Subject: Arc welding robot arm for our cell builders

Hello,

We supply builders of small welding cells, who fit our equipment into their own machines. They want a six-axis arc welding robot arm from us, complete with wire feeder and torch. We expect to sell 1,500 a year. It is a mid-priced product: cost counts, but a cell that stands still costs our customers more.

It must carry 6 kg, with the load's centre up to 80 mm ahead of the tool flange and 80 mm off its axis, and reach 1.45 m from the base's axis to the wrist centre. From base to flange, the axes must run at 150, 160, 170, 320, 400 and 460 degrees a second. The base must turn 180° either way, and the wrist bend at least 100° either way. Taught points should repeat within 0.1 mm (ISO 9283).

Our cells' floor plates have three M16 threads: one in front, and two 552 mm behind it and 336 mm apart, with 35 mm guide sleeves standing just under 10 mm high. The plates take a tilting moment of 4,000 N m in an emergency stop. The base, sockets included, must stay within 550 by 800 mm, and the whole arm under 300 kg for the hall cranes. The tool flange is ISO 9409-1-40-4-M6.

Drives and controls stand in our cabinet. Its cables end in a size 16 B power plug and an M23 signal plug, and must enter at the rear. Average draw should be about 600 W. The arm works in spatter and dust at up to 45 °C, protected to IP54. It must know its position after a weekend switched off, and a fitter must be able to free any single axis by hand after a crash.

The maker will be an ordinary robot builder: machining, gear cutting, sheet metal, welding, painting and electronics in house, with suppliers for castings, forgings, mouldings, extrusions, rubber, springs and heat treatment.

Please send us your proposal.

Regards,
Purchasing, welding automation

The designer's answer:

**What the load asks of each axis**

The worst case for the shoulder is the arm stretched level. With estimated masses of 37 kg (lower arm), 36 kg (elbow with feeder), 13 kg (forearm) and 3 kg (wrist head), plus the 6 kg load:

9.81 × (37×0.35 + 36×0.7 + 13×1.0 + 3×1.3 + 6×1.445) = 625 N m.

Beyond the elbow the same masses give 9.81 × (13×0.3 + 3×0.6 + 6×0.745) = 100 N m. At the wrist the load's centre lies up to √(145² + 80²) = 166 mm from the bend axis: 59 N × 0.166 m = 9.8 N m.

| Axis | Needed, static | Ratio | Output, rated / peak | Motor speed at full axis speed |
|---|---|---|---|---|
| 1 turn | none | 131 | 747 / 1744 N m | 3,280 rpm |
| 2 shoulder | 625 N m | 131 | 747 / 1744 N m | 3,500 rpm |
| 3 elbow | 100 N m | 111 | 252 / 525 N m | 3,130 rpm |
| 4 roll | 9.8 N m | 60 | 36 / 79 N m | 3,200 rpm |
| 5 bend | 9.8 N m | 52 | 20 / 36 N m | 3,460 rpm |
| 6 flange | 4.7 N m | 31 | 10 / 24 N m | 2,390 rpm |

The motors run to 5,000 rpm. Axis 1 has only inertia to fight: about 74 kg m² stretched, so 1744 N m brings it to 150°/s in 0.11 s, turning housing and rotors left out. Current limits spare the small bevel gears of axes 5 and 6. At 24 N m the mitre teeth still see 24 / 0.0136 / (6 × 1.3) = 226 MPa before the form factor, so their fatigue has to be worked out and the limit set by it.

**Where the weight goes**

The reach is made up of 150 mm from the base axis to the shoulder, a 700 mm lower arm and a 600 mm forearm.

| Choice | Alternative | Why the alternative loses |
|---|---|---|
| Elbow motor at the elbow | Motor at the shoulder, with a parallel link | The motor weighs 2.9 kg, so moving it saves 20 of 625 N m. The link adds joints and would cut into the elbow's 310° of travel |
| Lower arm on one side | Fork round the elbow | The feeder swings down to more than 360 mm below the elbow, so the fork would have to be open for half the arm's length |
| Wrist motors in the elbow housing, nested shafts | Motors in the wrist | A 112 mm long motor across a 116 mm wide wrist leaves no room for gears, and its wires would have to cross axis 4's 400° of travel |
| Three spur stages in oil | Bought precision reducers | They have less play, but put the dearest parts of a mid-priced arm outside a shop that cuts gears |
| Feeder over the elbow | Feeder at the base | The wire would be pushed through a liner longer by the whole arm |

**Main joints: one gear unit in two sizes**

Axes 1 and 2 share one unit, and axis 3 has a smaller one of the same form. The output gear is hollow, so the cables pass through the middle in a tube and stay out of the oil. At 1744 N m the last mesh carries 1744 / 0.108 = 16.1 kN on module 3 teeth 32 mm wide. That is 168 MPa before the tooth form factor of about 3, which calls for case-hardened 16MnCr5.

One crossed roller bearing carries each joint. At 4,000 N m, axis 1's sees 2 × 4000 / 0.1475 = 54 kN against its static rating of 76.8 kN. Twelve M8 screws clamp link, inner ring and gear: 12 × 27 kN × 0.15 × 56 mm = 2.7 kN m by friction, and a 12 mm pin backs them. Their threads are blind, so oil cannot follow them out.

Play is set at assembly. The main bearing slides 0.15 mm either way in an oblong seat and the motors slide 0.2 mm on their flanges. Pairs with fixed centres get a wheel chosen from nine grades of tooth thickness.

**A full turn and still a hard stop**

A fixed block on axis 1 would take its own width out of the 360°. A pin under the housing therefore throws a swinging pawl over onto one of two polyurethane buffers. The pin lies in a slot open to the front, so a bent one is changed with the arm standing. Axes 2 and 3 have buffers 1.5° past each end; axes 4 to 6 rely on the controller.

**A slim wrist**

Two coaxial shafts run through the forearm to spur pairs, then to 12-tooth pinions on 56-tooth crown gears. One crown tilts the head. The other turns the flange through mitre gears. The forearm runs in a preloaded angular contact pair. Two dowels place the wrist, because its pilot's 0.15 mm of play would upset the gear centres.

**Pieces and how they are made at 1,500 a year**

| Pieces | Material | Process | What it asks of the shape |
|---|---|---|---|
| Base, main gear lid | cast iron | sand casting | draft, 3 mm of stock on machined faces |
| Turning housing, lower arm, shoulder gear lid, forearm tube | ductile iron | sand casting | cores with ways out, even walls |
| Elbow housing, roll housing, elbow gear lid | aluminium A356 | sand casting | as above; light at the arm's end |
| Covers and caps | aluminium A356 | gravity die casting | 4 mm walls, open dishes |
| Wrist fork, tilt housing | cast steel | investment casting | thin walls close to gears |
| Output gears | 16MnCr5 | forged, hobbed, cased | open recess, blind holes |
| Other spur gears and pinion shafts | 16MnCr5 | turned, hobbed, cased | run-out for the hob |
| Bevel gears | 16MnCr5 | turned, teeth milled, cased | shims for setting |
| Motor plate, seal ring, wrist covers | aluminium 6061-T6 | turned | round forms |
| Spacers, cable tubes, hollow shaft | steel C45 | turned from tube | plain steps |
| Tool disc, stop pin, pawl pivot | alloy steel 42CrMo4 | turned, the stop pin's shank milled | plain steps, flats on that shank |
| Brackets and plates | mild steel S235 | laser, some bent | one thickness, straight bends |
| Cable liners | PA6 | injection moulding | 0.6° draft |
| Gaskets | nitrile rubber | die cutting | flat outlines |

Spur flanks are ground, and bevel pairs lapped, by an outside gear shop. The lower arm is a hollow box with 9 mm walls. Even with the shoulder's full 1744 N m at its slim upper end, it sees about 25 MPa as a plain box.

Motors with brakes and resolvers, bearings, seals, sockets, feeder, collision mount and torch are bought.

**Cables, brakes and position**

The harness rises through axes 1, 2 and 3 and is clipped on both sides of each joint, at mid-range, so it twists by only half the travel either way. None of its wires passes axis 4. Hoses for gas, current, wire and the crash switch's signal hang outside, and feeder and torch are insulated from the arm. Six buttons on the connector box each release one brake, on 24 V from the cabinet. A freed shoulder or elbow would drop, so the connection plan that goes with the arm has the cabinet give the buttons their 24 V only while both motors' windings are shorted; how fast the arm then sinks, and whether a fitter can still push it, has to be tested. A battery keeps the count of motor turns.

**Assembly and service**

The wheels overhang their bearings, so the shafts cannot pass each other endwise. Each unit is meshed sideways on the bench, closed with its lid and put into its case. Then follow base and turning housing, lower arm, upper arm, wrist, harness, covers and feeder. Main bearings have grease nipples. For lifting, a three-leg sling takes the M16 eye on the housing and the base's two M12 eyes; those two must never be used alone. They would let the arm tip over, so no eyes may be left in the base, and an aluminium sign glued to the connector box's lid, between their threads, shows all three legs and the pose to lift the arm in.

**Check against the brief**

| Target | Verdict |
|---|---|
| 6 kg at 80 / 80 mm | met: every axis holds it within its rated torque |
| Reach 1.45 m | met: 150 + 700 + 600 = 1,450 mm |
| Axis speeds | met, the shoulder only in short moves: lifting the stretched arm at full speed takes 625 N m × 2.79 rad/s = 1.75 kW, above its motor's rated 1.5 kW. Axes 5 and 6 also reach theirs together in the adding direction: with 17 and 85 teeth in its first pair, motor 6 turns at 143.3 rpm × 31.1 = 4,460 rpm, or 4,730 rpm with axis 4's 53.3 rpm × 5 on top. With 12 and 90 teeth on the same centres it would need 6,690 rpm |
| Base ±180° | met bare: the pawl's stops lie just past it. To be tested with the supply hose on, which has to follow the turn outside the arm. Half a turn takes its drawn points on housing and base from 0.36 to 0.9 m apart, so it needs a longer loop |
| Wrist ±100° | met bare, at ±115°. Missed with the torch: by estimate its hose rests on the forearm past about −35° and bends too tightly past −65°, and the torch's tail strikes the forearm at about −85°. The torch must sit a quarter turn round the flange, where its 42 mm thick tail, 100 mm off the axis, clears the 116 mm wide wrist by 100 − 21 − 58 = 21 mm at any bend, with a longer hose loop on a sprung hanger, to be worked out and tried to ±100°. Turned back over the forearm it keeps the limits above, and the longer liner drags more on the wire |
| Repeat within 0.1 mm | to be tested, approaching from one side. Axis 1 may have 1 arcmin of play, 0.4 mm at full reach, and no weight holds it to one side: it needs a sprung split gear, or proof that friction holds it |
| Under 300 kg | not shown: specified at 260 kg, but an estimate link by link gives 275 kg, too near the limit for a guess. The model's masses have to be added up, and the first arm is weighed |
| 550 × 800 mm | met: 476 × 683 mm with sockets |
| Floor threads and sleeves | met: holes 552 and 336 mm apart, rear seats 35 mm wide and 10 mm deep; their fit is still to be set |
| 4,000 N m | to be worked out for the arm's worst stop, then tested. At 4,000 N m the worst floor bolt sees 4000 / 0.321 = 12.5 kN |
| Tool flange, rear plugs | met: four M6 on 40 mm, 25 mm pilot bore; 16 B and M23 sockets at the rear. The plugs' inserts are to be agreed with the buyer |
| 600 W, IP54, 45 °C | to be tested |
| Position kept, single brake release | position met: 17 Ah / 0.01 A = 1,700 h on the battery. The release needs the cabinet's 24 V; moving shoulder and elbow by hand against their shorted windings is to be tested |
| Mid-priced, little standstill | not costed, and gear and bearing lives aren't worked out; both are due before release |

Three more weak spots stay open. The roll gear's short key bears about 290 MPa at peak torque, and needs a second one opposite. The rim of the elbow housing's service window is a heavy place that may keep a small void, so the foundry has to chill it. Milling bevel teeth gap by gap is slow, and at this volume a bevel generator should take over.

**Open points**

The model that follows doesn't have the roll gear's second key, the torch's new place, its hose loop or the supply hose's longer one yet, and all are needed before its release.

design.py (build123d, millimetres) builds the pieces and their assembly, and ends with product, the parts list, where each made piece names the folder of its shop programs. Its other words: bodies: what moves as one, the first standing still; joins: how the copies of a body hold; joints: a tree, each at 0 in the pose drawn; stops: copies that meet at the end of a range; couples: gears, screws, belts and cables; followers: pushed along until they touch; cables: drawn only; order: each copy with the way it comes from, and how far; show: about six seconds of the product at work; stands: false if it is held, hung or bolted down; mounted: what a wall, door or bench holds; pushed: stays until it is moved on; yearly: how many are made in a year; spec: the ratings, loads, sizes and flows of such a product; drives: what moves each axis; tools: tool points with their payload; harnesses: wires and cables with their ends, holds and runs, cut to length; tolerances: datums, sizes and fits that matter, by piece. Part 1 of 5:

FILE: design.py
"""Six-axis arc welding robot, 6 kg, 1.45 m reach, with wire feeder and torch.

Each link has its own frame: x forward, y to the robot's left, z up, with the arm upright and the forearm level.
"""
import math
from bisect import bisect
from functools import cache
from itertools import accumulate
from types import SimpleNamespace as Sizes

from build123d import *


def polar(radius, angle, centre=(0, 0)):
    return centre[0] + radius * math.cos(math.radians(angle)), centre[1] + radius * math.sin(math.radians(angle))


def circle_of(count, diameter, start=0):
    return [polar(diameter / 2, start + 360 * k / count) for k in range(count)]


def corners(x0, x1, y0, y1):
    return [(x0, y0), (x1, y0), (x1, y1), (x0, y1)]


def rounded_box(x0, x1, y0, y1, radius):
    """An outline is a list of circles (x, y, radius) with a band drawn round them."""
    return [(*spot, radius) for spot in corners(x0 + radius, x1 - radius, y0 + radius, y1 - radius)]


def grown(outline, by):
    return [(x, y, radius + by) for x, y, radius in outline]


def placed(outline, plane):
    return [(*tuple(plane.from_local_coords((x, y)))[:2], radius) for x, y, radius in outline]


def radial(radius, angle, height, plane=Plane.XY):
    """A plane that touches a cylinder about the plane's normal, and looks outward."""
    origin = plane.from_local_coords((*polar(radius, angle), height))
    return Plane(origin, plane.z_dir, origin - plane.from_local_coords((0, 0, height)))


def end_stop(angle, way, reach, offset, centre=(0, 0)):
    """The face that backs a buffer, offset from a lever that comes that way round to that angle; x points at the lever."""
    return Plane(polar(way * offset, angle + 90, polar(reach, angle, centre)), polar(1, angle - way * 90), (0, 0, 1))


def stage(module, pinion, wheel, shift=0.3):
    """A spur pair; the pinion's profile is shifted out as far as the wheel's is shifted in."""
    return Sizes(pinion=(module, pinion, shift), wheel=(module, wheel, -shift), centres=module * (pinion + wheel) / 2, ratio=wheel / pinion)


# ---------------------------------------------------------------- axes
SHOULDER_X, SHOULDER_Z, LOWER_ARM, FOREARM, FLANGE = 150, 486.5, 700, 600, 65
POSE = (0, -8, 13, 0, 55, 0)
RANGES = ((-180, 180), (-90, 150), (-245, 65), (-200, 200), (-115, 115), (-400, 400))
SPEEDS = (150, 160, 170, 320, 400, 460)
OVERRUN = 1.5  # from the end of a range to its buffer

# ---------------------------------------------------------------- shop sizes
STOCK, DRAFT, LEAD = 3, 2, 0.5  # machining stock on castings, their draft, lead-in chamfers
LIGHT_PRESS, TUBE_PRESS, PLAY = 0.01, 0.08, 0.04  # on a shaft that carries ball bearings (m5), on a cable tube, off the shaft of a pilot
# Each mesh is set at its tightest spot. The output gears of axes 1 to 3 slide with their main bearings, the motors slide on their flanges, and the bevel gears are shimmed.
# The other pairs have fixed centres: their wheels are ground in grades of tooth thickness, and one is chosen by the measured distance of the seats.
BACKLASH, BEVEL_BACKLASH = 0.01, 0.02  # off each gear's teeth, as set
THICKNESS_GRADES, GRADE_STEP = 9, 0.01
MESH_TRAVEL, MOTOR_TRAVEL = 0.15, 0.2  # to either side of where they are drawn
SHIM, SPOT_FACE, PLUG_SEAT = 0.5, 1, 16
CORD, CORD_SEAT = 1.5, (2, 1.15)  # O-rings, and the width and depth of their seats
BUFFER_SCREW, BUFFER_SEAT, BUFFER_THREAD = (10, 0), 10, 12  # one M6 keeps a buffer in its place; the blow goes into the casting behind it
SYNC_MARK = (4, 3)  # a pair of these holes is in line across each joint at its zero, and takes the pins of the setting gauge
GASKET, GASKET_GAP = 1, 0.8  # free and squeezed
PITCH = {3: 0.5, 4: 0.7, 5: 0.8, 6: 1, 8: 1.25, 10: 1.5, 12: 1.75, 16: 2}
TAP_DRILL = {3: 2.5, 4: 3.3, 5: 4.2, 6: 5, 8: 6.8, 10: 8.5, 12: 10.2, 16: 14}
CLEAR = {3: 3.4, 4: 4.5, 5: 5.5, 6: 6.6, 8: 9, 10: 11}
COUNTERBORE = {3: 6.5, 4: 8, 5: 9.5, 6: 11, 8: 14}
HEAD = {3: (5.5, 2.5), 4: (7, 3), 5: (8.5, 4), 6: (10, 5), 8: (13, 6), 10: (16, 8)}  # ISO 4762: across the head, key
KEY_DEPTHS = {2: (1.2, 1), 3: (1.8, 1.4), 4: (2.5, 1.8), 6: (3.5, 2.8), 8: (4, 3.3)}  # DIN 6885, by the key's width: in the shaft, in the hub


def tight(d):
    """The shaft of a shrink fit."""
    return d + max(0.02, round(0.002 * d, 3))


def shrunk_bore(d):
    """The bore that is shrunk onto an m6 shaft or pin."""
    return round(2 * d + LIGHT_PRESS - tight(d), 3)


# ---------------------------------------------------------------- servo motors
MAIN_MOTOR = Sizes(side=120, corner=152, body=115, length=140, flange=12, pilot=80, circle=135, screw=(8, 30), shaft=(19, 21), shank=(12, 20), pin=(4, 18), face=15.5,
                   rotor=64, side_sockets=True, rated=6, peak=14, amps=4.2, wire="AWG18", brake_amps=0.6)
ELBOW_MOTOR = Sizes(side=80, corner=104, body=95, length=120, flange=8, pilot=50, circle=90, screw=(5, 16), shaft=(16, 16), shank=(10, 16), pin=(3, 14), face=10.5,
                    rotor=44, side_sockets=True, rated=2.4, peak=5, amps=2.2, wire="AWG20", brake_amps=0.4)
WRIST_MOTOR = Sizes(side=60, corner=80, body=92, length=112, flange=7, pilot=40, circle=70, screw=(4, 16), shaft=(14, 15), shank=(8, 14), pin=(3, 14), face=28,
                    rotor=30, side_sockets=False, rated=0.64, peak=1.4, amps=0.9, wire="AWG22", brake_amps=0.25)
PILOT_DEPTH, SOCKET_PITCH, SOCKET_BLOCK = 3, 19, 20
SHANK_PLAY, SHANK_VENT, CROSS_PIN = 0.02, 2, (0, -8)  # a pinion slides into its motor's shaft on retaining compound, and is pinned in front of the flange

# ---------------------------------------------------------------- gear units: three spur stages behind a crossed roller bearing
# z runs from the output face into the case; the fast shaft lies on +x. Pairs are (from, to) in z; bearings and seals are (bore, outside, width).
MAIN = Sizes(name="Main", stages=(stage(1.25, 16, 84), stage(2, 14, 68), stage(3, 14, 72)), hand=-1, motor=MAIN_MOTOR,
             ring=(90, 210, 25), rollers=(147.5, 10), bolts=12, bolt=8, inner_circle=112, outer_circle=187, sink=8.6, outer_screw=30, gear_thread=19, pin=(12, 50), pin_circle=109,
             lid=(20, 45), skirt=116, lid_seat=29, lid_screw=30, dowel=(8, 24), pocket=(114, 75, 58), rim=(132, 93, 76), edge=8.5,
             rim_screws=((60, 98, 136, 174, 212, 250), (-112, -62, -12), (5, 62)), rim_dowels=((155,), (-87,), ()), plug=(168, -14), grease=(85, 120),
             hub_seal=(130, 160, 12), tube_seal=(50, 72, 8), tube_bore=44, liner_end=-28, gear_bore=54, recess=(88, 180, 14),
             output=(48, 80), middle=(83, 103), first=(105, 117), centre_floor=(119, 138), floor=(119, 141),
             slow_bearing=(25, 47, 15), slow_span=(45, 117), slow_seat=30, slow_hub=48, slow_key=(8, 7, 18),
             fast_bearing=(17, 40, 13.25), fast_body=23, fast_seat=22, fast_hub=36, fast_key=(6, 6, 10),
             lean=54, stop_radius=137, buffer=(35, 36, 26), lug=15, abutment=25)
ELBOW = Sizes(name="Elbow", stages=(stage(1, 14, 68), stage(1.25, 14, 62), stage(2, 14, 72)), hand=1, motor=ELBOW_MOTOR,
              ring=(80, 165, 22), rollers=(124, 8.8), bolts=10, bolt=5, inner_circle=97, outer_circle=148, sink=5.4, outer_screw=25, gear_thread=15, pin=(8, 40), pin_circle=93,
              lid=(20, 38), skirt=97, lid_seat=28, lid_screw=20, dowel=(5, 16), pocket=(78, 44, 39), rim=(98, 58, 53), edge=7.5,
              rim_screws=((97, 135, 176, 220, 258, 299), (15, 85), (-5, -55)), rim_dowels=((238,), (50,), ()), plug=(113, 13), grease=(70, 281),
              hub_seal=(110, 130, 12), tube_seal=(35, 52, 7), tube_bore=30, liner_end=-16, gear_bore=38, recess=(66, 124, 7),
              output=(41, 61), middle=(64, 76), first=(78, 86), centre_floor=(64, 74), floor=(88, 104),
              slow_bearing=(15, 35, 11.75), slow_span=(39, 88), slow_seat=20, slow_hub=32, slow_key=(6, 6, 10),
              fast_bearing=(12, 32, 10), fast_body=15, fast_seat=15, fast_hub=26, fast_key=(4, 4, 8),
              lean=-4, stop_radius=111, buffer=(25, 24, 18), lug=9, abutment=10)
# The lower arm's direction in the gear case at the axis's zero, and at both ends of its range.
MAIN.arm, ELBOW.arm = 90 + MAIN.lean, 270 + ELBOW.lean
MAIN.ends, ELBOW.ends = [MAIN.arm + end for end in RANGES[1]], [ELBOW.arm - end for end in RANGES[2][::-1]]
for unit in MAIN, ELBOW:
    reach = unit.stages[2].centres
    unit.slow_angle = unit.hand * 2 * math.degrees(math.asin(unit.stages[1].centres / 2 / reach))
    unit.fast, unit.slow = (reach, 0), polar(reach, unit.slow_angle)
    unit.centres, unit.fast_span = ((0, 0), unit.slow, unit.fast), (unit.lid[1], unit.floor[0])
    unit.seats = (unit.slow, unit.slow_bearing, unit.slow_span), (unit.fast, unit.fast_bearing, unit.fast_span)
    unit.ring_seat = [(*polar(s * MESH_TRAVEL, unit.slow_angle), (unit.ring[1] + PLAY) / 2) for s in (1, -1)]
    unit.pocket_outline, unit.rim_outline = ([(*c, r) for c, r in zip(unit.centres, radii)] for radii in (unit.pocket, unit.rim))
    unit.screws, unit.dowels = ([polar(r - unit.edge, a, c) for c, r, angles in zip(unit.centres, unit.rim, table) for a in angles] for table in (unit.rim_screws, unit.rim_dowels))
    unit.stops = [end_stop(end + s * OVERRUN, s, unit.stop_radius, unit.lug + unit.buffer[0]) for end, s in zip(unit.ends, (-1, 1))]
    unit.outer_bolts, unit.inner_bolts = circle_of(unit.bolts, unit.outer_circle, 15), circle_of(unit.bolts, unit.inner_circle)
    unit.pin_at, unit.pin_end = polar(unit.pin_circle / 2, 180 / unit.bolts), (unit.pin[1] - unit.ring[2]) / 2
    unit.adjuster, unit.nipple = radial(unit.ring[1] / 2, unit.slow_angle + 180, unit.ring[2] / 2), radial(unit.rim[0], unit.grease[1], unit.ring[2] + 8)
    unit.ratio = math.prod(s.ratio for s in unit.stages)
ABUTMENT = {47: (41, 3), 40: (34, 2), 35: (30, 2), 32: (27, 1)}  # by a bearing's outside: the bore of its shoulder and shim, and the room behind it for its cage
LINER = Sizes(wall=2, seat=5, press=0.1, draft=0.6, lip=0.9)  # fitted dry as moulded: the nylon swells tighter as it takes up moisture
SPIGOT = 4  # length of the links' pilots in a main bearing's bore; the output gear's is twice that
SEAL_CONE = {130: 124.5, 110: 104.5, 50: 46.5, 35: 32}  # DIN 3760: where the cone starts that leads a shaft into its lip
CONE_LENGTH, ADJUSTER, GREASE_PLUG = 6, (6, 10), (6, 6)
SEALING_DISC = 0.3  # the upper bearings of gear case 1 stand over the oil: they run in grease, which a disc under each keeps in


def gear_case(unit, origin, axis, fast_way, motor_angle, socket_way, disc=0):
    """Where a gear unit and its motor lie in their housing."""
    plane = Plane(origin, fast_way, axis)
    spot = polar(unit.stages[0].centres, motor_angle, unit.fast)
    return Sizes(unit=unit, plane=plane, disc=disc, motor_plane=Plane(plane.from_local_coords((*spot, unit.floor[1])), socket_way, axis))


BASE_TOP, SHOULDER_FACE, ELBOW_FACE = 118, -92, -118
CASE_1 = gear_case(MAIN, (0, 0, BASE_TOP), (0, 0, 1), (-1, 0, 0), 90, (0, 1, 0), SEALING_DISC)
CASE_2 = gear_case(MAIN, (SHOULDER_X, SHOULDER_FACE, SHOULDER_Z), (0, 1, 0), Vector(-1, 0, 0).rotate(Axis.Y, -MAIN.lean), 124, (1, 0, 0))
CASE_3 = gear_case(ELBOW, (0, ELBOW_FACE, 0), (0, 1, 0), Vector(-1, 0, 0).rotate(Axis.Y, -ELBOW.lean), -124, Vector(1, 0, 0).rotate(Axis.Y, -15))
SIDE = Plane.XZ  # sketches in (x, z), seen from the robot's right; heights on it are -y
ALONG = Plane.YZ  # sketches in (y, z); heights on it are x

# ---------------------------------------------------------------- base
BASE_FRONT, BASE_REAR = 256, -392
BASE_OUTLINE = [(4, 0, 238), (-258, 172, 42), (-258, -172, 42)]
DECK, REAR_DECK, BASE_WALL, COLLAR_R, COLLAR_TOP, MOAT_FLOOR, BASE_WEB = 74, 100, 8, 140, 133, 110, 90
BASE_RIBS = (50, 95, 140)
EAR, EAR_TOP, EAR_EYE = (-298, -206, 132, 212), 168, (-252, 182)
FEET, FOOT_R, FOOT_TOP, FOOT_HOLE, SLEEVE_SEAT = [(222, 0), (-330, 168), (-330, -168)], 34, 30, 18.5, (35, 10)  # three M16; the rear two take guide sleeves
BOX, BOX_TOP, BOX_OPENING = (BASE_REAR, -236, -135, 135), 150, (-370, -252, -112, 112)  # connector box
BOX_LID, BOX_LID_SCREWS = (-386, -239, -129, 129), [(x, y) for x in (-378, -245.5) for y in (-105, 0, 105)]
PANEL, PANEL_WINDOW, PANEL_SCREWS = (-112, 112, 42, 132), (-92, 92, 58, 116), [(y, z) for y in (-103, 0, 103) for z in (50, 124)]
POWER_SOCKET, SIGNAL_SOCKET = (10, 87), (-72, 87)
POWER_CUTOUT, POWER_SCREWS, SIGNAL_CUTOUT, SIGNAL_SCREWS = (82, 35), corners(-51.5, 51.5, -16, 16), 20, corners(-10, 10, -10, 10)  # size 16 B housing; M23 flange
POWER_PINS = [(7.5 * (i - 4.5), 7 * (j - 1.5)) for i in range(10) for j in range(4)]
POWER_EARTH = (-38, 0)  # the contact that makes first and breaks last, and is one with the socket's housing
SHEET, TAPPED_SHEET = 3, 5
FLOOR_LEDGE, FLOOR_OUTLINE = 14, [(0, 0, 112), *rounded_box(-382, -200, -126, 126, 12)]  # floor plate
FLOOR_OPENING, FLOOR_Z = grown(FLOOR_OUTLINE[:1], -16) + rounded_box(-368, -200, -110, 110, 14), FLOOR_LEDGE - GASKET_GAP - TAPPED_SHEET
FLOOR_SCREWS = [(104, 0), (-375, 0), *[(x, s * y) for x, y in ((27, 100), (-105, 111), (-235, 118), (-365, 118)) for s in (1, -1)]]
MEASURING_BOARD, BRAKE_BOARD, BOARD = Sizes(size=(116, 76), at=(-307, -62), height=12), Sizes(size=(100, 50), at=(-311, 80), height=40), 1.6
BATTERY_AT, BASE_CLIP, CLIP_POST = (-320, 33), (-262, -4), 25
EARTH_AT, EARTH_FACE, EARTH_SEAT, EARTH_WASHER, RING_TERMINAL = (-264, -60), 122, 14, (5.3, 10, 0.6), 0.8  # a lug in the box with a bare face
BUTTONS, BUTTON = [(-340, 30 * (k - 2.5)) for k in range(6)], Sizes(barrel=16, hole=16.2, depth=26, tabs=[(-4, 0), (4, 0)], tab=7)  # each releases one brake
LIFTING_SIGN, SIGN_THICK = rounded_box(-320, -260, -100, 100, 4), 1  # on the box lid, between the threads of the base's lifting eyes
STOP_PIN, STOP_PIN_X, STOP_BOSS = (22, 51), 156, 23  # lays the pawl on a buffer a little past half a turn, and bends before a casting breaks
STOP_SHANK = Sizes(width=24, length=36, height=40, play=0.1, screw=(8, 30), screw_at=28)  # lies in a slot, and comes out forward once its screw is out
PAWL_X, PAWL_SEAT, PAWL, PAWL_SWING = -212, 110, Sizes(length=80, hub=17, half=12, thick=20, bore=20), 28  # so long that the pin comes back on its side, and throws it over
PAWL_SHANK, PAWL_NOTCH, BASE_BUFFER = (18, 22), (-152, -112, -50, 50), (32, 44, 32)  # the notch in the collar also drains the moat
BASE_STOPS = [end_stop(s * PAWL_SWING, s, 36, PAWL.half + BASE_BUFFER[0], (PAWL_X, 0)) for s in (1, -1)]
HORN = Sizes(out=31, tip=(11.5, 6), root=(-10, 8), backing=44)  # beside each buffer: takes the pawl 12 degrees further on, long before the pin can slip past its end

# ---------------------------------------------------------------- turning housing
DRUM_R, DRUM_RIM, DRUM_WALL = 150, 36, 12
DRUM_FOOT, DRUM_TOP = BASE_TOP + MAIN.lid[1], BASE_TOP + MAIN.floor[1]
MOTOR_1, MOTOR_2 = tuple(CASE_1.motor_plane.origin)[:2], tuple(CASE_2.motor_plane.origin)[::2]
COVER_Y, COVER_OUTLINE = 60, [(SHOULDER_X, SHOULDER_Z, 128), (*MOTOR_2, 94), (0, 298, 30), (208, 305, 37)]
COLUMN_OUTLINE = [*grown(COVER_OUTLINE, 12), (10, 240, 50), (135, 212, 42), (186, 250, 55)]
COVER_SCREWS = [*[polar(121, a, (SHOULDER_X, SHOULDER_Z)) for a in (0, 60, 120)], polar(23, 225, (0, 298)), polar(30, -45, (208, 305)), (105, 275), (-28, 365), (254, 385)]
TRAY_Y, DOME_Y, DOME_R, COVER_WALL, COVER_FLANGE = 96, 198, 88, 4, 6
ROOM_FLOOR = SHOULDER_FACE + MAIN.centre_floor[1]
CHAMBER = [(0, DRUM_TOP + 24, 27), (34, DRUM_TOP + 24, 27), (0, 318, 27)]  # leads the harness from axis 1 to the cable room
CHIN = [(150, 231, 18), (150, 246, 18), (200, 242, 22)]  # cored out from the cable room
# Two lobes of the same core hollow the corners under gear case 2, clear of the lid's and the cover's threads
LOBES, LOBE_SIDES = ([(45, 278, 20), (95, 268, 16)], [(205, 248, 15), (226, 288, 13)]), (-28, 38)
TRUNK_CLIP, ARM_CLIP, BRANCH_CLIP = 16, 13, 7
COLUMN_CLIPS = [((92, 325), 0, TRUNK_CLIP), ((182, 405), 100, ARM_CLIP), ((72, 352), 0, BRANCH_CLIP)]  # place, direction and size of the harness
HOOD, HOOD_TOP, HOOD_PORT = (MOTOR_1[0] - 72, MOTOR_1[0] + 72, MOTOR_1[1] - 72, 36), 150, (4, 300, 24)  # over motor 1
HOOD_BEVEL, HOOD_BLEND = 38, 10  # on the arm's side: lets the lower arm sink into its rear buffer
HOOD_SLOT = [(HOOD_PORT[0], HOOD_PORT[1] - DRUM_TOP - GASKET_GAP, HOOD_PORT[2] / 2 + 0.5), (HOOD_PORT[0], -5, HOOD_PORT[2] / 2 + 3.5)]
HOOD_SCREWS = [(MOTOR_1[0] + x, y) for x in (-35, 35) for y in (HOOD[2] - 7, HOOD[3] + 7)]
HOOD_FLANGE = [*grown(rounded_box(*HOOD, 30), 2), *[(*spot, 7) for spot in HOOD_SCREWS]]
# Gear case 1 is filled by dipstick to 31 under its plug's seat, and case 2 to its plug: all their meshes dip, and the air above keeps the seals under 0.4 bar when they are 40 K warmer.
FILL_1, FILL_2 = (-74, 56), (SHOULDER_X + 45, SHOULDER_Z + 50)  # oil plugs beside the hood and behind the cover
UPPER_NIPPLES = [(-MAIN.slow[0], -MAIN.slow[1]), (-MAIN.fast[0], 11)]  # over the upper bearings of gear case 1
SEAT_BOSS = Sizes(rim=3, height=2.5)  # backs a blind bearing seat: in the cable room a boss of its own, over gear case 1 a lobe of the motor's shelf
SHELF_OUTLINE = [(-168, -104, 40), (-95, -110, 40), (-160, -110, 40), (-164, 0, 52), (-97, 10, 42), (*FILL_1, 13), (*UPPER_NIPPLES[0], MAIN.slow_bearing[1] / 2 + SEAT_BOSS.rim)]
# The robot hangs in a three-leg sling from an M16 eye here and the base's two M12, with axis 1 at 0, axis 2 at 10 and axis 3 at 65 degrees
LIFTING_EYE = Sizes(at=(SHOULDER_X, 8), size=16, thread=30, seat=36, face=SHOULDER_Z + 137, boss=16)

# ---------------------------------------------------------------- lower arm
ARM_PARTING, ARM_OUTSIDE, ARM_WALL = -156, -196, 9
ARM_PLANE = Plane((0, 0, 0), (0, 0, 1), (0, 1, 0))
# Rows: height, back, front, outer side, inner side, fullness.
ARM_ROWS = [(20, -64, 64, -186, -106, 4), (110, -66, 66, -189, -105, 4.5), (230, -61, 61, -191, -111, 5), (400, -56, 56, -192, -116, 5), (570, -52, 52, -191, -120, 5), (685, -52, 52, -188, -123, 4.5)]
LOWER_HUB = Sizes(unit=MAIN, z=0, radius=80, face=SHOULDER_FACE, land=68, web=19, room=130, bore=60, screw=60, cap_circle=144, cap_start=-90)
UPPER_HUB = Sizes(unit=ELBOW, z=LOWER_ARM, radius=69, face=ELBOW_FACE, land=57, web=15, room=110, bore=50, screw=50, cap_circle=121, cap_start=90)
HATCH_Z, HATCH_Y, HATCH, HATCH_WINDOW, HATCH_SCREWS = 290, -110, (-32, 32, -52, 52), (-23, 23, -34, 34), [(0, -43), (0, 43)]  # over the harness's clip
CLIP_PAD, CLIP_PAD_TOP, ARM_CLIP_SCREW, ARM_EARTH = (-17, 17, -24, 24), -63, (-9, -14), (-8, 14)  # on the far wall, seen through the hatch
FIXTURE_SEAT = (14, 4.5)  # sinks the screws that hold both hubs down while their faces are milled
SIGN_PAD, SIGN_WIDTH = (40, 55, 552, 604), 52  # the raised square for the warning sign

# ---------------------------------------------------------------- elbow housing
BARREL_R, BARREL_FRONT, BARREL_WALL, BARREL_BORE, BARREL_TOP = 106, 180, 8, 176, 108
BARREL_PLANE = Plane((0, 0, 0), (1, 0, 0), (0, 1, 0))
# Rows: x, -top, -bottom, right side, left side, fullness.
BARREL_ROWS = [(-180, -84, 88, -72, 86, 3), (-110, -97, 99, -74, 93, 3), (-30, -103, 104, -75, 96, 3), (50, -104, 105, -75, 97, 2.7), (118, -104, 106, -77, 103, 2.3),
               (152, -105, 106, -98, 106, 2.05), (BARREL_FRONT + STOCK, -BARREL_R, BARREL_R, -BARREL_R, BARREL_R, 2)]
BARREL_TAIL = 45
SERVICE_Y, SERVICE_WINDOW, SERVICE_CROWN = 100, rounded_box(-118, 62, -81, 52, 24), 18  # over motor 3 and the plugs
SERVICE_SCREWS = [(x, z) for x in (-88, -26, 36) for z in (-88, 59)]
SADDLE_PADS, SADDLE_SCREWS = (-40, 90), corners(-40, 90, -24, 24)
LEVEL_PLUG, ELBOW_FLOOR = (30, -48), ELBOW_FACE + ELBOW.centre_floor[1]  # gear case 3 is filled to its plug while the forearm points straight up
# A bracket on the gear case holds the harness's clip far along axis 3, so that the twist has a long stretch
CLIP_BRACKET, CLIP_BRACKET_LEG, CLIP_BRACKET_SCREWS, CLIP_BRACKET_SEAT = (-10, 20, -47, -21), 111, [(-3, -40), (13, -40)], ((5, -37), 38)
ELBOW_CLIP = Plane((-2, CLIP_BRACKET[3], 13 - CLIP_BRACKET_LEG), (0, 0, 1), (0, 1, 0))
EAR_RELIEF = (-121, 31)  # x and z from which the gear lid is cut back, where the barrel swells

# ---------------------------------------------------------------- drives of axes 4 to 6; heights are x from axis 3
BEND_STAGE, TURN_STAGE, WRIST_STAGE = stage(0.8, 12, 100, 0.4), stage(0.8, 17, 85, 0.4), stage(0.8, 30, 40, 0)  # motor 6 also has to keep up with axes 4 and 5
ROLL_STAGES = (stage(0.8, 12, 90, 0.4), stage(1, 12, 96, 0.4))
PLATE_FRONT, NOSE_FRONT, NOSE_BORE, GEAR_FLOOR = 192, 295, 168, 247
NOSE_PROFILE = [(BARREL_R, PLATE_FRONT), (104, 226), (97, 256), (83, 280), (64, NOSE_FRONT + STOCK)]
NOSE_SCREWS, NOSE_SEAT, NOSE_DOWELS, NOSE_PLUG = circle_of(8, 192, 22.5), 246, [polar(96, 180), polar(96, 45)], (226, 101)
MOTOR_4, MOTOR_5, MOTOR_6 = (52, 0), polar(BEND_STAGE.centres, 103), polar(TURN_STAGE.centres, -104)
ROLL_SHAFT = polar(ROLL_STAGES[1].centres, -math.degrees(math.acos((ROLL_STAGES[1].centres ** 2 + MOTOR_4[0] ** 2 - ROLL_STAGES[0].centres ** 2) / (2 * ROLL_STAGES[1].centres * MOTOR_4[0]))))
TURN_WHEEL, BEND_WHEEL, ROLL_WHEEL, ROLL_GEAR = (194, 201), (203, 210), (212, 219), (231, 245)
SMALL_BEARING, ROLL_BEARING, TUBE_BEARING, NEEDLE_BEARING = (8, 22, 7), (8, 22, 11), (17, 30, 7), (10, 14, 10)
SCALLOP_R = 9
# The forearm runs in two angular contact bearings, back to back; the lock nut draws them against their spacers.
REAR_BEARING, FRONT_BEARING, FOREARM_SEAL, LOCK_NUT = (45, 75, 16), (50, 80, 16), (60, 75, 8), (45, 65, 10)
TIGHT_SEAT = 0.024  # the middle of N6, so that their outer rings stay tight when the aluminium is warm
REAR_BORE, FRONT_BORE = REAR_BEARING[1] - TIGHT_SEAT, FRONT_BEARING[1] - TIGHT_SEAT
SEAL_RING, SEAL_RING_SCREWS, SEAL_RING_SHIM = (120, 306), circle_of(6, 100), (72, 80)
SPINDLE_END, FOREARM_ROOT, FOREARM_END, FOREARM_R, FOREARM_WALL, FOREARM_CORE = 221, 308, 500, (60, 53), 8, 24
PLATE_SEAT, TUBE_SEAT = PLATE_FRONT - SMALL_BEARING[2], FOREARM_END - 11  # the floors of the motor plate's bearings, and of the one at the forearm's front
HOLLOW_TUBE, HOLLOW_KEY, CENTRAL_KEY, END_FLOAT = (20, 11), (3, 3, 12), (2, 2, 8), 0.2

# ---------------------------------------------------------------- wrist, from its centre
FORK_REAR, FORK_R, FORK_HALF, FORK_GAP = FOREARM_END - FOREARM, 52, 46, 29
FORK_ROWS = [(FORK_REAR - 1, -53, 53, -53, 53, 2), (-80, -52, 52, -52, 52, 2.3), (-58, -43, 43, -51, 51, 2.8), (-20, -42, 42, -46, 46, 3.5)]
CROTCH = [(-30, 10), (-40, 17), (-50.5, 39.5), (-62, 40.5), (-73, 64)]  # stepped back for the insulating flange at both ends of axis 5
FORK_SCREWS, FORK_SEAT, FORK_PILOT = corners(-17, 17, -42, 42), -84, Sizes(outside=78, inside=73, length=3, play=0.15)
FORK_DOWELS = [(4, 45), (4, -45)]  # these, and not the pilot, set the centres of the wrist's spur pairs and the zero of axis 4
GEAR_POCKET, POCKET_FLOOR, KEEPER_SCREWS = [(WRIST_STAGE.centres, 0, 19), (0, 0, 24), (-WRIST_STAGE.centres, 0, 19)], -72, [(0, 18), (0, -18)]
BEND_GEARS, TURN_GEARS = (-95, -87), (-84, -76)
CROWN, MITRE = Sizes(module=1.5, teeth=(12, 56), shift=0.3, face=8, run_out=0.04), Sizes(module=1.5, teeth=(21, 21), shift=0, face=6, run_out=0.14)
HEAD_BEARING, PINION_BEARING, PINION_SEAT, PINION_ROOM = (12, 24, 16), (12, 24, 6), -45, ((22.5, -38), (21, -33))
TRUNNION_BEARING, HUB_BEARING, DISC_BEARING, WRIST_SEAL = (25, 37, 7), (30, 42, 7), (25, 42, 9), (30, 42, 7)
CROWN_ROOM, CROWN_BOSS, CROWN_FLOOR, CROWN_WEB = 87, 52, 32.5, (39, 44)
WRIST_COVER_SCREWS, WRIST_COVER_TOP = circle_of(6, 96, 30), 58
TILT_SINK = 8  # of the screws in the tilt gear
TILT_R, TILT_HALF, TILT_NOSE, TILT_BORE, MITRE_BACK = 22, 28, (27.5, 23, 33, 56), 35, 20  # the bore leaves the shoulder that a 6805 or 71805 asks for
TILT_PIN, TILT_CIRCLE = (6, 16), 19
TILT_PINS, TILT_SCREWS = circle_of(2, TILT_CIRCLE), circle_of(2, TILT_CIRCLE, 60) + circle_of(2, TILT_CIRCLE, 120)
FORK_PLUGS, TILT_PLUG = [radial(FORK_R, -60, s * 38, SIDE) for s in (1, -1)], radial(TILT_R + 2, 180, 0, SIDE)  # for greasing the bevel gears
TILT_PILOT, MITRE_SHANK, DISC_SEAT, DISC_SCREW_SEAT, CIRCLIP = 30, (14, 36), 37, 52, (37, 44.5, 1.75)
PINION_SHIM, MITRE_SHIM, CROSS_SHIM, COVER_SHIM = (12, 15), (14, 27), (25, 28), (38, 42)
TOOL_FLANGE = Sizes(outside=50, thick=8, centre=(25, 6), screws=circle_of(4, 40, 45), dowel=(0, 20))  # ISO 9409-1-40-4-M6

# ---------------------------------------------------------------- welding equipment
BRACKET, BEND_R = TAPPED_SHEET, 6
SADDLE, SADDLE_LIP = (-130, 125, -66, 138), 38
INSULATOR, INSULATORS = (25, 40), corners(-112, 40, -45, 45)
SHELF_Z, SHELF, SHELF_LIP = BARREL_TOP + BRACKET + INSULATOR[1], (-285, 82, -90, 90), 34
FEEDER, FEEDER_X, FEEDER_FOOT = Sizes(rear=-125, front=110, half=92, high=186, outlet=(-28, 96)), -55, 22
FEEDER_FEET, FEEDER_RAIL = corners(FEEDER.rear - 12, FEEDER.front + 17, -72, 72), 6
FEEDER_INLETS = (((-35, 56), 36), ((-50, 112), 9))  # supply hose and wire conduit: place, diameter
ADAPTER, ADAPTER_SCREWS, MOUNT, MOUNT_SCREWS = (68, 19), circle_of(4, 57), (68, 80), circle_of(4, 28, 45)
ADAPTER_SEAT, WASHER, MOUNT_PILOT, MOUNT_DOWELS = 7.4, (6.4, 12, 1.6), (20, 3), circle_of(2, 30)
HOLDER_THICK, TORCH_OFFSET, TORCH_D, TORCH_TAIL, HOSE_START = 20, 100, 36, 120, 410
TORCH_HOSE = 22  # one coaxial cable: liner, gas, copper and control cores
TORCH_KEY = [(0, y - TORCH_D / 2, 3) for y in (0, 4)]  # sets the way that the neck points
NECK, NECK_BEND, NOZZLE = (18, 115, 30), (100, 22), (24, 70)

# ---------------------------------------------------------------- the zero of each axis
SYNC_MARKS = {"Base": [radial(COLLAR_R - 0.5, 45, COLLAR_TOP - 9)], "Main gear lid": [radial(MAIN.rim[0] - 0.5, 225, MAIN.lid[0] + 7)],
              "Shoulder gear lid": [radial(MAIN.skirt - 0.5, MAIN.arm + 90, 10)], "Elbow gear lid": [radial(ELBOW.skirt - 0.5, ELBOW.arm + 180, 10)],
              "Lower arm": [radial(hub.radius - 2, angle, 14 - hub.face, SIDE.shift_origin((0, 0, hub.z))) for hub, angle in ((LOWER_HUB, 0), (UPPER_HUB, 90))],
              "Seal ring": [radial(SEAL_RING[0] / 2, 90, SEAL_RING[1] - 5)], "Forearm tube": [radial(FOREARM_R[0], 90, FOREARM_ROOT + 5)],
              "Wrist fork": [radial(FORK_R, 60, -FORK_GAP - 5, SIDE)],
              "Tilt housing": [radial(TILT_R, 60, 4.5 - TILT_HALF, SIDE), radial(TILT_NOSE[0], -90, TILT_NOSE[3] - 4, ALONG)],
              "Tool disc": [radial(TOOL_FLANGE.outside / 2, -90, FLANGE - TOOL_FLANGE.thick / 2)]}


# ================================================================ features
CUT = Mode.SUBTRACT
UP, DOWN = (Align.CENTER, Align.CENTER, Align.MIN), (Align.CENTER, Align.CENTER, Align.MAX)


def band(outline):
    """The face inside a band drawn tight round circles."""
    farthest = [max(outline, key=lambda c: c[0] * math.cos(a) + c[1] * math.sin(a) + c[2]) for a in (math.radians(k / 2 + 0.1) for k in range(720))]
    ring = [c for k, c in enumerate(farthest) if c != farthest[k - 1]]
    if not ring:
        return Face(Wire.make_circle(outline[0][2], Plane(outline[0][:2])))
    leaves = [math.degrees(math.atan2(b[1] - a[1], b[0] - a[0]) - math.acos((a[2] - b[2]) / math.dist(a[:2], b[:2]))) for a, b in zip(ring, ring[1:] + ring[:1])]
    edges = []
    for k, (a, b) in enumerate(zip(ring, ring[1:] + ring[:1])):
        sweep = (leaves[k] - leaves[k - 1]) % 360
        edges.append(Edge.make_three_point_arc(*(polar(a[2], leaves[k] - sweep * share, a) for share in (1, 0.5, 0))))
        edges.append(Edge.make_line(polar(a[2], leaves[k], a), polar(b[2], leaves[k], b)))
    return Face(Wire(edges))


def pad(outline, start, end, plane=Plane.XY, draft=0, edge=0, mode=Mode.ADD):
    """An outline extruded between two heights, with draft and a radius on its far edge."""
    solid = extrude(plane.offset(start) * band(outline), abs(end - start), dir=plane.z_dir * math.copysign(1, end - start), mode=Mode.PRIVATE).solid()
    way = Axis(plane.origin, plane.z_dir * math.copysign(1, end - start))
    if draft:
        solid = solid.draft(solid.faces().sort_by(way)[1:-1], Plane(plane.offset(start).origin, z_dir=way.direction), draft)
    if edge:
        solid = solid.fillet(edge, solid.faces().sort_by(way)[-1].edges())
    return solid if mode == Mode.PRIVATE else add(solid, mode=mode)


def prism(points, start, end, plane=Plane.XY, mode=Mode.ADD):
    return extrude(plane.offset(start) * Face(Wire.make_polygon(points)), end - start, dir=plane.z_dir, mode=mode)


def turned(profile, plane=Plane.XY, at=(0, 0), mode=Mode.ADD):
    """A profile of (radius, height) revolved about the plane's normal through a spot."""
    solid = plane * Pos(*at) * Solid.revolve(Face(Wire.make_polygon([(r, 0, z) for r, z in profile])), 360, Axis.Z)
    return solid if mode == Mode.PRIVATE else add(solid, mode=mode)


def shaft(start, *steps, lead=LEAD, **where):
    """Diameters in a row, each (diameter, height at which it ends), with their outer corners chamfered."""
    profile, way = [(0, start)], math.copysign(lead, steps[-1][1] - start)
    sizes = [0, *(d for d, _ in steps), 0]
    for k, (d, end) in enumerate(steps):
        profile += [(d / 2 - lead, start), (d / 2, start + way)] if lead and d - sizes[k] > 3 * lead else [(d / 2, start)]
        profile += [(d / 2, end - way), (d / 2 - lead, end)] if lead and d - sizes[k + 2] > 3 * lead else [(d / 2, end)]
        start = end
    return turned([*profile, (0, start)], **where)


def bore(mouth, *steps, lead=LEAD, **where):
    """A stepped bore from its mouth inward, each step (diameter, height at which it ends), with a lead-in."""
    way, radius = math.copysign(lead, steps[-1][1] - mouth), steps[0][0] / 2
    profile, start = [(0, mouth), *([(radius + lead, mouth)] if lead else [])], mouth + way
    for d, end in steps:
        profile += [(d / 2, start), (d / 2, end)]
        start = end
    return turned([*profile, (0, start)], mode=CUT, **where)


def holes(spots, d, start, end, plane=Plane.XY, mode=CUT):
    add([plane * Pos(*spot, min(start, end)) * Solid.make_cylinder(d / 2, abs(end - start)) for spot in spots], mode=mode)


def tapped(spots, size, start, end, plane=Plane.XY):
    """Blind threads from one height to another; the tap drill goes two pitches further."""
    way, core = math.copysign(1, end - start), TAP_DRILL[size] / 2
    floor = end + way * 2 * PITCH[size]
    profile = [(0, start), (size / 2, start), (size / 2, end), (core, end), (core, floor), (0, floor + way * core * math.tan(math.radians(20)))]
    add([turned(profile, plane, spot, Mode.PRIVATE) for spot in spots], mode=CUT)


def counterbored(spots, size, top, seat, end, plane=Plane.XY):
    holes(spots, COUNTERBORE[size], top, seat, plane)
    holes(spots, CLEAR[size], seat, end, plane)


def drilled(spot, d, start, end, plane=Plane.XY):
    """A blind hole that ends in the drill's point."""
    turned([(0, start), (d / 2, start), (d / 2, end), (0, end + math.copysign(d / 2 * math.tan(math.radians(31)), end - start))], plane, spot, CUT)


def sync_marks(piece):
    for plane in SYNC_MARKS[piece]:
        drilled((0, 0), SYNC_MARK[0], 2, -SYNC_MARK[1], plane)


def buffer_screws(stops):
    return [tuple(stop.from_local_coords(BUFFER_SCREW))[:2] for stop in stops]


def flank(module, count, shift, dedendum=1.25, backlash=BACKLASH):
    """An involute flank from root to tip: (radius, angle from the middle of the tooth)."""
    pressure, pitch = math.radians(20), module * count / 2
    base, root, tip = pitch * math.cos(pressure), pitch + module * (shift - dedendum), pitch + module * (shift + 1)
    involute = lambda a: math.tan(a) - a
    half = (math.pi / 2 + 2 * shift * math.tan(pressure) - backlash / module) / count + involute(pressure)
    return [(r, math.degrees(half - involute(math.acos(min(base / r, 1))))) for r in (root + (tip - root) * k / 5 for k in range(6))]


def spur_teeth(gear, start, end):
    """A toothed disc of (module, teeth, shift); a tooth stands on +x."""
    side, edges = flank(*gear), []
    for k in range(gear[1]):
        rising, falling, following = ([(*polar(r, 360 * tooth / gear[1] + hand * angle), start) for r, angle in side] for hand, tooth in ((-1, k), (1, k), (-1, k + 1)))
        edges += [Edge.make_spline(rising), Edge.make_line(rising[-1], falling[-1]), Edge.make_spline(falling[::-1]), Edge.make_line(falling[0], following[0])]
    add(Solid.extrude(Face(Wire(edges)), (0, 0, end - start)), clean=False)


def bevel(pair, which):
    """A straight bevel gear with its apex at the origin. spot() gives (radius, height) so far over the pitch cone, at the heel (1) or the toe."""
    count, shift = pair.teeth[which], -pair.shift if which else pair.shift
    cone, distance = math.atan2(count, pair.teeth[1 - which]), pair.module * math.hypot(*pair.teeth) / 2
    spot = lambda over, share=1: (share * (distance * math.sin(cone) + over * math.cos(cone)), share * (distance * math.cos(cone) - over * math.sin(cone)))
    virtual, gap = count / math.cos(cone), []
    for r, angle in flank(pair.module, virtual, shift, 1.15, BEVEL_BACKLASH):
        radius, height = spot(r - pair.module * virtual / 2)
        gap.append(Vector(*polar(radius, 180 / count - angle / math.cos(cone)), height))
    return Sizes(count=count, cone=math.degrees(cone), spot=spot, gap=gap, toe=1 - pair.face / distance, run_out=pair.run_out, tip=(1 + shift) * pair.module, under=-1.6 * pair.module)


def bevel_gaps(gear):
    """Cuts the tooth gaps, which taper to the apex."""
    side = [*gear.gap, gear.gap[-1] * 2 - gear.gap[-2]]
    ends = []
    for share in gear.toe - gear.run_out, 1.04:
        left, right = ([Vector(p.X, hand * p.Y, p.Z) * share for p in side] for hand in (1, -1))
        ends.append(Wire([Edge.make_spline(left), Edge.make_line(left[-1], right[-1]), Edge.make_spline(right[::-1]), Edge.make_line(right[0], left[0])]))
    gap = Solid.make_loft(ends, ruled=True)
    add([gap.rotate(Axis.Z, (k + 0.5) * 360 / gear.count) for k in range(gear.count)], mode=CUT, clean=False)


def key_floor(seat, key):
    """Radius of the floor of a DIN 6885 keyseat."""
    return seat / 2 - KEY_DEPTHS[key[0]][0]


def keyseat(seat, key, middle):
    pad([(0, middle + s * (key[2] - key[0]) / 2, key[0] / 2) for s in (1, -1)], key_floor(seat, key), seat / 2 + 0.1, ALONG, mode=CUT)


def keyway_top(seat, key):
    return seat / 2 + KEY_DEPTHS[key[0]][1]


def keyway(seat, key, start, end):
    prism(corners(0, keyway_top(seat, key), -key[0] / 2, key[0] / 2), start, end, mode=CUT)


def section(x, y0, y1, z0, z1, fullness, parting):
    """A superellipse across x, widest at the parting, from which both halves lean in by their draft."""
    y, half, edges = (y0 + y1) / 2, (y1 - y0) / 2, []
    for high in z1 - parting, z0 - parting:
        lean = math.tan(math.radians(DRAFT)) * abs(high) * min(fullness - 2, 1)
        turns = [k * math.pi / 400 for k in range(401)]
        rise = [abs(math.sin(t)) ** (2 / fullness) if 0 < k < 400 else 0 for k, t in enumerate(turns)]
        fine = [(x, y + (half - lean * r) * math.copysign(abs(math.cos(t)) ** (2 / fullness), math.cos(t)), parting + high * r) for t, r in zip(turns, rise)]
        run = [0, *accumulate(math.dist(a, b) for a, b in zip(fine, fine[1:]))]
        spots = [(bisect(run, s := run[-1] * k / 12) - 1, s) for k in range(1, 12)]
        points = [Vector(fine[0]), *(Vector(fine[i]) + (Vector(fine[i + 1]) - Vector(fine[i])) * ((s - run[i]) / (run[i + 1] - run[i])) for i, s in spots), Vector(fine[-1])]
        ways = [Vector(0, -lean, way * high).normalized() * (run[-1] / 12) for way in (1, -1)]
        edges.append(Edge.make_spline(points, ways, parameters=list(range(13)), scale=False))
    return Wire(edges)


def evenly(rows, count):
    """Rows at even steps, on curves that pass through the given ones without overshooting."""
    steps = [math.hypot(b[0] - a[0], max(abs(v - u) for u, v in zip(a[1:5], b[1:5]))) for a, b in zip(rows, rows[1:])]
    rates = [[(v - u) / h for u, v in zip(a, b)] for a, b, h in zip(rows, rows[1:], steps)]
    slopes = [rates[0], *([2 * p * q / (p + q) if p * q > 0 else 0 for p, q in zip(a, b)] for a, b in zip(rates, rates[1:])), rates[-1]]
    for i in range(count):
        s, k = i * sum(steps) / (count - 1), 0
        while k < len(steps) - 1 and s > steps[k]:
            s, k = s - steps[k], k + 1
        t, h = s / steps[k], steps[k]
        yield [(1 + 2 * t) * (1 - t) ** 2 * a + t * (1 - t) ** 2 * h * p + t * t * (3 - 2 * t) * b + t * t * (t - 1) * h * q for a, b, p, q in zip(rows[k], rows[k + 1], slopes[k], slopes[k + 1])]


def sculpted(rows, plane=Plane.XY, parting=0, wall=0, tail=0):
    """A smooth body through rows, or with a wall the room inside it; tail is the edge radius of its first end."""
    rows = [(x, y0 + wall, y1 - wall, z0 + wall, z1 - wall, n) for x, y0, y1, z0, z1, n in rows]
    if tail:
        (x, y0, y1, z0, z1, n), radius = rows[0], tail - wall
        arc = [(radius * (1 - math.cos(a)), radius * (1 - math.sin(a))) for a in map(math.radians, range(15, 91, 15))]
        arc.insert(0, (arc[0][0] - 3, (y1 - y0) / 2 - 4))
        rows = [(x + wall + on, y0 + less, y1 - less, z0 + less, z1 - less, n) for on, less in arc] + rows[1:]
    add(Solid.make_loft([plane * section(*row, parting) for row in evenly(rows, 30 if tail else 20)]))


def roof(height, way=1):
    """Cuts away what lies over (or under) a ridge along x, so that a level face draws from a mould parted at y = 0."""
    fall = way * 300 * math.tan(math.radians(1.2))
    prism([(0, height), (300, height - fall), (300, height + way * 60), (-300, height + way * 60), (-300, height - fall)], -300, 300, ALONG, CUT)


def motor_screws(motor):
    return circle_of(4, motor.circle, 45)


def motor_bore(motor):
    return motor.pilot + 2 * MOTOR_TRAVEL


def motor_outline(motor, margin):
    half = motor.side / 2 + margin
    return rounded_box(-half, half, -half, half, motor.side / 6)

def machine_gear_case(case):
    """The seats of both shafts, the cable tube and the motor, and the holes for lid and motor."""
    unit, motor, plane = case.unit, case.unit.motor, case.plane
    for spot, (_, outside, width), (_, start) in unit.seats:
        (shoulder, room), floor = ABUTMENT[outside], start + case.disc + width
        bore(unit.floor[0], (outside, floor), (shoulder, floor + room), plane=plane, at=spot)
    holes([(0, 0)], unit.tube_seal[0] + 8, unit.centre_floor[0], unit.centre_floor[0] + 2, plane)
    bore(unit.centre_floor[0] + 2, (unit.tube_seal[0], unit.centre_floor[1] + 14), plane=plane)
    tapped(unit.screws, unit.bolt, unit.lid[1], unit.lid_seat + unit.lid_screw + 3, plane)
    holes(unit.dowels, unit.dowel[0], unit.lid[1], unit.lid[1] + unit.dowel[1] / 2, plane)
    holes([(0, 0)], motor_bore(motor) + 2 * CORD_SEAT[0], 0, -CORD_SEAT[1], case.motor_plane)
    bore(0, (motor_bore(motor), -PILOT_DEPTH - 0.5), (motor.shaft[0] + 9, -motor.shaft[1] - motor.face - 2), plane=case.motor_plane)
    holes(motor_screws(motor), motor.screw[0], 0, unit.floor[0] - unit.floor[1] - 3, case.motor_plane)


# ================================================================ base
@cache
def base_outside():
    with BuildPart() as base:
        pad(BASE_OUTLINE, -STOCK, DECK, draft=4, edge=20)
        turned([(0, 60), (206, 60), (204, DECK - 1), (160, 92), (COLLAR_R + 5, 102), (COLLAR_R, 114), (COLLAR_R - 1, COLLAR_TOP - 3), (COLLAR_R - 4, COLLAR_TOP), (0, COLLAR_TOP)])
        pad([(x, s * y, 20) for x, y in ((-260, 150), (-120, 112)) for s in (1, -1)], -STOCK, REAR_DECK, draft=DRAFT, edge=12)
        pad(rounded_box(BOX[0] - 5.5, *BOX[1:], 20), -STOCK, BOX_TOP + STOCK, draft=1.2)
        pad(rounded_box(EAR[0] + 1, BOX[1] - 2, -170, 170, 10), -STOCK, BOX_TOP - 4, draft=DRAFT)
        for side in 1, -1:
            pad(rounded_box(*EAR[:2], *sorted(side * y for y in EAR[2:]), 16), -STOCK, EAR_TOP, draft=DRAFT, edge=7)
            pad([(-268, side * 154, 13), (-236, side * 154, 13)], EAR_TOP - 8, EAR_TOP + 22, draft=5, edge=7)
        for x, y in FEET:
            pad([(x, y, FOOT_R), (x * 0.88, y * 0.88, FOOT_R + 14)], -STOCK, FOOT_TOP + 2, draft=4, edge=4)
        pad([(PAWL_X, 0, PAWL.hub + 1)], REAR_DECK - 1, PAWL_SEAT + STOCK, draft=5)
        for stop, side in zip(BASE_STOPS, (1, -1)):
            abutment = placed(rounded_box(-26, 0, *sorted((-side * 24, side * HORN.backing)), 5), stop) + [(BOX[1] - 8, side * y, 5) for y in (52, 80)]
            for outline in abutment, placed([(x, side * HORN.out, radius) for x, radius in (HORN.tip, HORN.root)], stop):
                pad(outline, REAR_DECK - 1, REAR_DECK + BASE_BUFFER[2], draft=1.5, edge=2)
        pilot = BASE_TOP + SPIGOT + STOCK
        turned([(LOWER_HUB.land - 2, pilot), (LOWER_HUB.land, MOAT_FLOOR), (120, MOAT_FLOOR), (123, COLLAR_TOP + 1), (0, COLLAR_TOP + 1), (0, pilot)], mode=CUT)
        pad(rounded_box(*PAWL_NOTCH, 6), COLLAR_TOP + 1, REAR_DECK + 4, draft=3, mode=CUT)
        pad([(*FEET[0], 30), (BASE_FRONT + 20, 0, 36)], 100, FOOT_TOP + 2, draft=4, mode=CUT)
    return base.part


@cache
def base_room():
    with BuildPart() as room:
        pad(grown(BASE_OUTLINE, -BASE_WALL - 1), -STOCK, DECK - BASE_WALL, draft=4, edge=12)
        turned([(0, 50), (200, 50), (200, DECK - BASE_WALL - 1), (157, 84), (COLLAR_R - 2, 95), (0, 95)])
        pad(grown(FLOOR_OUTLINE, 7), -STOCK, 24, mode=CUT)
        pad(grown(FLOOR_OUTLINE, 1), 20, BOX_TOP, mode=CUT)
        for side in 1, -1:
            pad(rounded_box(EAR[0] + 12, EAR[1] - 10, *sorted((side * (EAR[2] + 9), side * (EAR[3] - 12))), 10), 40, EAR_TOP - 32, draft=DRAFT)
            for angle in BASE_RIBS:
                pad([(0, 0, BASE_WALL / 2), (*polar(330, side * angle), BASE_WALL / 2)], -STOCK, 100 if angle < 120 else DECK - 20, mode=CUT)
        pad([(*FEET[0], FOOT_R + 6), (100, 0, BASE_WALL / 2)], -STOCK, 100, mode=CUT)
        pad(grown(FLOOR_OUTLINE, 2), -STOCK, FLOOR_LEDGE - STOCK)
        pad(FLOOR_OPENING, 0, 40)
        pad(grown(FLOOR_OUTLINE, -7), 32, BASE_WEB - STOCK, edge=4)
        pad(rounded_box(-380, -250, -121, 121, 14), 34, BOX_TOP - 16, edge=6)
        pad(rounded_box(*BOX_OPENING, 10), 100, BOX_TOP + STOCK)
        pad(rounded_box(*PANEL_WINDOW, 8), BASE_REAR - 10, -360, ALONG)
        pad([(*EARTH_AT, 10), (BOX[1], EARTH_AT[1], 10)], EARTH_FACE - 14, EARTH_FACE + SPOT_FACE, mode=CUT)
        holes([(0, 0)], LOWER_HUB.bore, 60, BASE_TOP + SPIGOT + STOCK, mode=Mode.ADD)
    return room.part


def bearing_face(unit, radius, face, back, plane=Plane.XY):
    """A link's face for a main bearing's inner ring, with its pilot, and the holes of the screws and the pin that go through the ring into the output gear."""
    pilot, top = (unit.ring[0] - PLAY) / 2, face + SPIGOT
    turned([(radius, face), (pilot, face), (pilot, top), (0, top), (0, top + 10), (radius, top + 10)], plane, mode=CUT)
    counterbored(unit.inner_bolts, unit.bolt, back - 4, back, face, plane)
    holes([unit.pin_at], unit.pin[0], back - 4, face, plane)


@cache
def make_base():
    with BuildPart() as base:
        add(base_outside())
        add(base_room(), mode=CUT)
        prism(corners(-450, 300, -300, 300), -10, 0, mode=CUT)
        prism(corners(-450, BOX[1] + 5, *BOX[2:]), BOX_TOP, BOX_TOP + 10, mode=CUT)
        prism(corners(-450, BASE_REAR, -150, 150), -10, BOX_TOP + 10, mode=CUT)
        bearing_face(MAIN, LOWER_HUB.land + 5, BASE_TOP, BASE_WEB - 1)
        pad(grown(FLOOR_OUTLINE, 1), 0, FLOOR_LEDGE, mode=CUT)
        holes(FEET, FOOT_HOLE, 0, FOOT_TOP)
        holes(FEET, 40, FOOT_TOP, FOOT_TOP + 5)
        holes(FEET[1:], SLEEVE_SEAT[0], 0, SLEEVE_SEAT[1])
        tapped([(EAR_EYE[0], s * EAR_EYE[1]) for s in (1, -1)], 12, EAR_TOP, EAR_TOP - 22)  # for lifting eyes
        tapped(FLOOR_SCREWS, 5, FLOOR_LEDGE, FLOOR_LEDGE + 12)
        tapped(BOX_LID_SCREWS, 5, BOX_TOP, BOX_TOP - 11)
        tapped(PANEL_SCREWS, 5, BASE_REAR, BASE_REAR + 11, ALONG)
        holes([(PAWL_X, 0)], 2 * PAWL.hub + 2, PAWL_SEAT, PAWL_SEAT + 10)
        bore(PAWL_SEAT, (PAWL_SHANK[0], BASE_WEB - 5), at=(PAWL_X, 0))
        holes(buffer_screws(BASE_STOPS), 6, REAR_DECK, BASE_WEB - 5)
        holes([EARTH_AT], EARTH_SEAT, EARTH_FACE, EARTH_FACE + SPOT_FACE)
        holes([EARTH_AT], 5, EARTH_FACE, EARTH_FACE - 15)
        sync_marks("Base")
    return base.part


def shifted(spots, by):
    return [(x + by[0], y + by[1]) for x, y in spots]


def board_holes(board):
    return corners(*(s * (size / 2 - 5) for size in board.size for s in (-1, 1)))


def clip_reach(d):
    """From the middle of a P-clip to its screw."""
    return d / 2 + 9


BATTERY_SCREWS = [(-37, 0), (37, 0)]


@cache
def make_floor_plate():
    with BuildPart() as plate:
        pad(FLOOR_OUTLINE, 0, TAPPED_SHEET)
        holes(FLOOR_SCREWS, CLEAR[5], 0, TAPPED_SHEET)
        holes([spot for board in (MEASURING_BOARD, BRAKE_BOARD) for spot in shifted(board_holes(board), board.at)] + shifted(BATTERY_SCREWS, BATTERY_AT), 3, 0, TAPPED_SHEET)
        holes(shifted([(0, clip_reach(TRUNK_CLIP))], BASE_CLIP), 5, 0, TAPPED_SHEET)
    return plate.part


@cache
def make_connector_plate():
    with BuildPart() as plate:
        pad(rounded_box(*PANEL, 6), 0, TAPPED_SHEET)
        holes(PANEL_SCREWS, CLEAR[5], 0, TAPPED_SHEET)
        prism(shifted(corners(*(s * size / 2 for size in POWER_CUTOUT for s in (-1, 1))), POWER_SOCKET), 0, TAPPED_SHEET, mode=CUT)
        holes(shifted(POWER_SCREWS, POWER_SOCKET), 4, 0, TAPPED_SHEET)
        holes([SIGNAL_SOCKET], SIGNAL_CUTOUT, 0, TAPPED_SHEET)
        holes(shifted(SIGNAL_SCREWS, SIGNAL_SOCKET), 3, 0, TAPPED_SHEET)
    return plate.part


@cache
def make_box_lid():
    with BuildPart() as lid:
        pad(rounded_box(*BOX_LID, 14), 0, SHEET)
        holes(BOX_LID_SCREWS, CLEAR[5], 0, SHEET)
        holes(BUTTONS, BUTTON.hole, 0, SHEET)
    return lid.part


@cache
def make_stop_pawl():
    with BuildPart() as pawl:
        pad([(0, 0, PAWL.hub)], 0, PAWL.thick)
        pad([(0, 0, PAWL.half), (PAWL.length, 0, PAWL.half)], 0, PAWL.thick)
        holes([(0, 0)], PAWL.bore, 0, PAWL.thick)
    return pawl.part


@cache
def make_pawl_pivot():
    with BuildPart() as pin:
        shaft(-PAWL_SHANK[1], (tight(PAWL_SHANK[0]), 0), (PAWL.bore - 2 * PLAY, PAWL.thick + 0.5), (PAWL.bore + 8, PAWL.thick + 4), lead=0.3)
    return pin.part


STOP_SHANK_OUTLINE = [(s * (STOP_SHANK.length - STOP_SHANK.width + STOP_SHANK.play) / 2, 0, (STOP_SHANK.width - STOP_SHANK.play) / 2) for s in (1, -1)]
STOP_SLOT_END, STOP_SCREW = STOP_PIN_X - STOP_SHANK.length / 2, (0, DRUM_FOOT + STOP_SHANK.screw_at)
STOP_SLOT = [(x, 0, STOP_SHANK.width / 2) for x in (STOP_SLOT_END + STOP_SHANK.width / 2, 225)]


@cache
def make_stop_pin():
    """z = 0 is the housing's foot. The flats of the shank pass the blow to the walls of the slot."""
    with BuildPart() as pin:
        shaft(-STOP_PIN[1], (STOP_PIN[0], 2), lead=1)
        pad(STOP_SHANK_OUTLINE, 0, STOP_SHANK.height)
        counterbored([(0, STOP_SHANK.screw_at)], STOP_SHANK.screw[0], STOP_SHANK.length, 0, -STOP_SHANK.length, ALONG)
    return pin.part


def bare_board(board):
    with BuildPart() as card:
        Box(*board.size, BOARD, align=UP)
        holes(board_holes(board), 3.2, 0, BOARD)
    return card.part


@cache
def make_measuring_board():
    return bare_board(MEASURING_BOARD)


@cache
def make_brake_board():
    return bare_board(BRAKE_BOARD)


# ================================================================ turning housing
@cache
def turning_housing_outside():
    with BuildPart() as shelf:
        pad(SHELF_OUTLINE, DRUM_TOP - 30, DRUM_TOP + 10)
        roof(DRUM_TOP + 5)
        roof(DRUM_TOP - 25, -1)
    with BuildPart() as pinion_boss:
        pad([(MOTOR_1[0], -25, 28), (*MOTOR_1, 22)], DRUM_TOP - 50, DRUM_TOP - 10)
        roof(DRUM_TOP - 48, -1)
    with BuildPart() as housing:
        pad(grown(MAIN.pocket_outline, DRUM_WALL), MAIN.lid[1], MAIN.floor[1] + 2, CASE_1.plane, edge=14)
        roof(DRUM_TOP - 1)
        pad([(0, 0, DRUM_R), *MAIN.rim_outline[1:], (-STOP_PIN_X, 0, STOP_BOSS)], MAIN.lid[1] - STOCK, MAIN.lid[1] + DRUM_RIM, CASE_1.plane, draft=3, edge=14)
        add([shelf.part, pinion_boss.part])
        pad(COLUMN_OUTLINE, 0, -SHOULDER_FACE - MAIN.lid[1] - 3, SIDE, draft=4, edge=6)
        pad(COLUMN_OUTLINE, 0, 3 - COVER_Y, SIDE, draft=4, edge=7)
        pad(grown(MAIN.rim_outline, 0.5), MAIN.lid[1] + 12, MAIN.lid[1] - STOCK, CASE_2.plane, draft=DRAFT)
        pad(grown(COVER_OUTLINE, 0.5), 10 - COVER_Y, -COVER_Y - STOCK, SIDE, draft=DRAFT)
    return housing.part
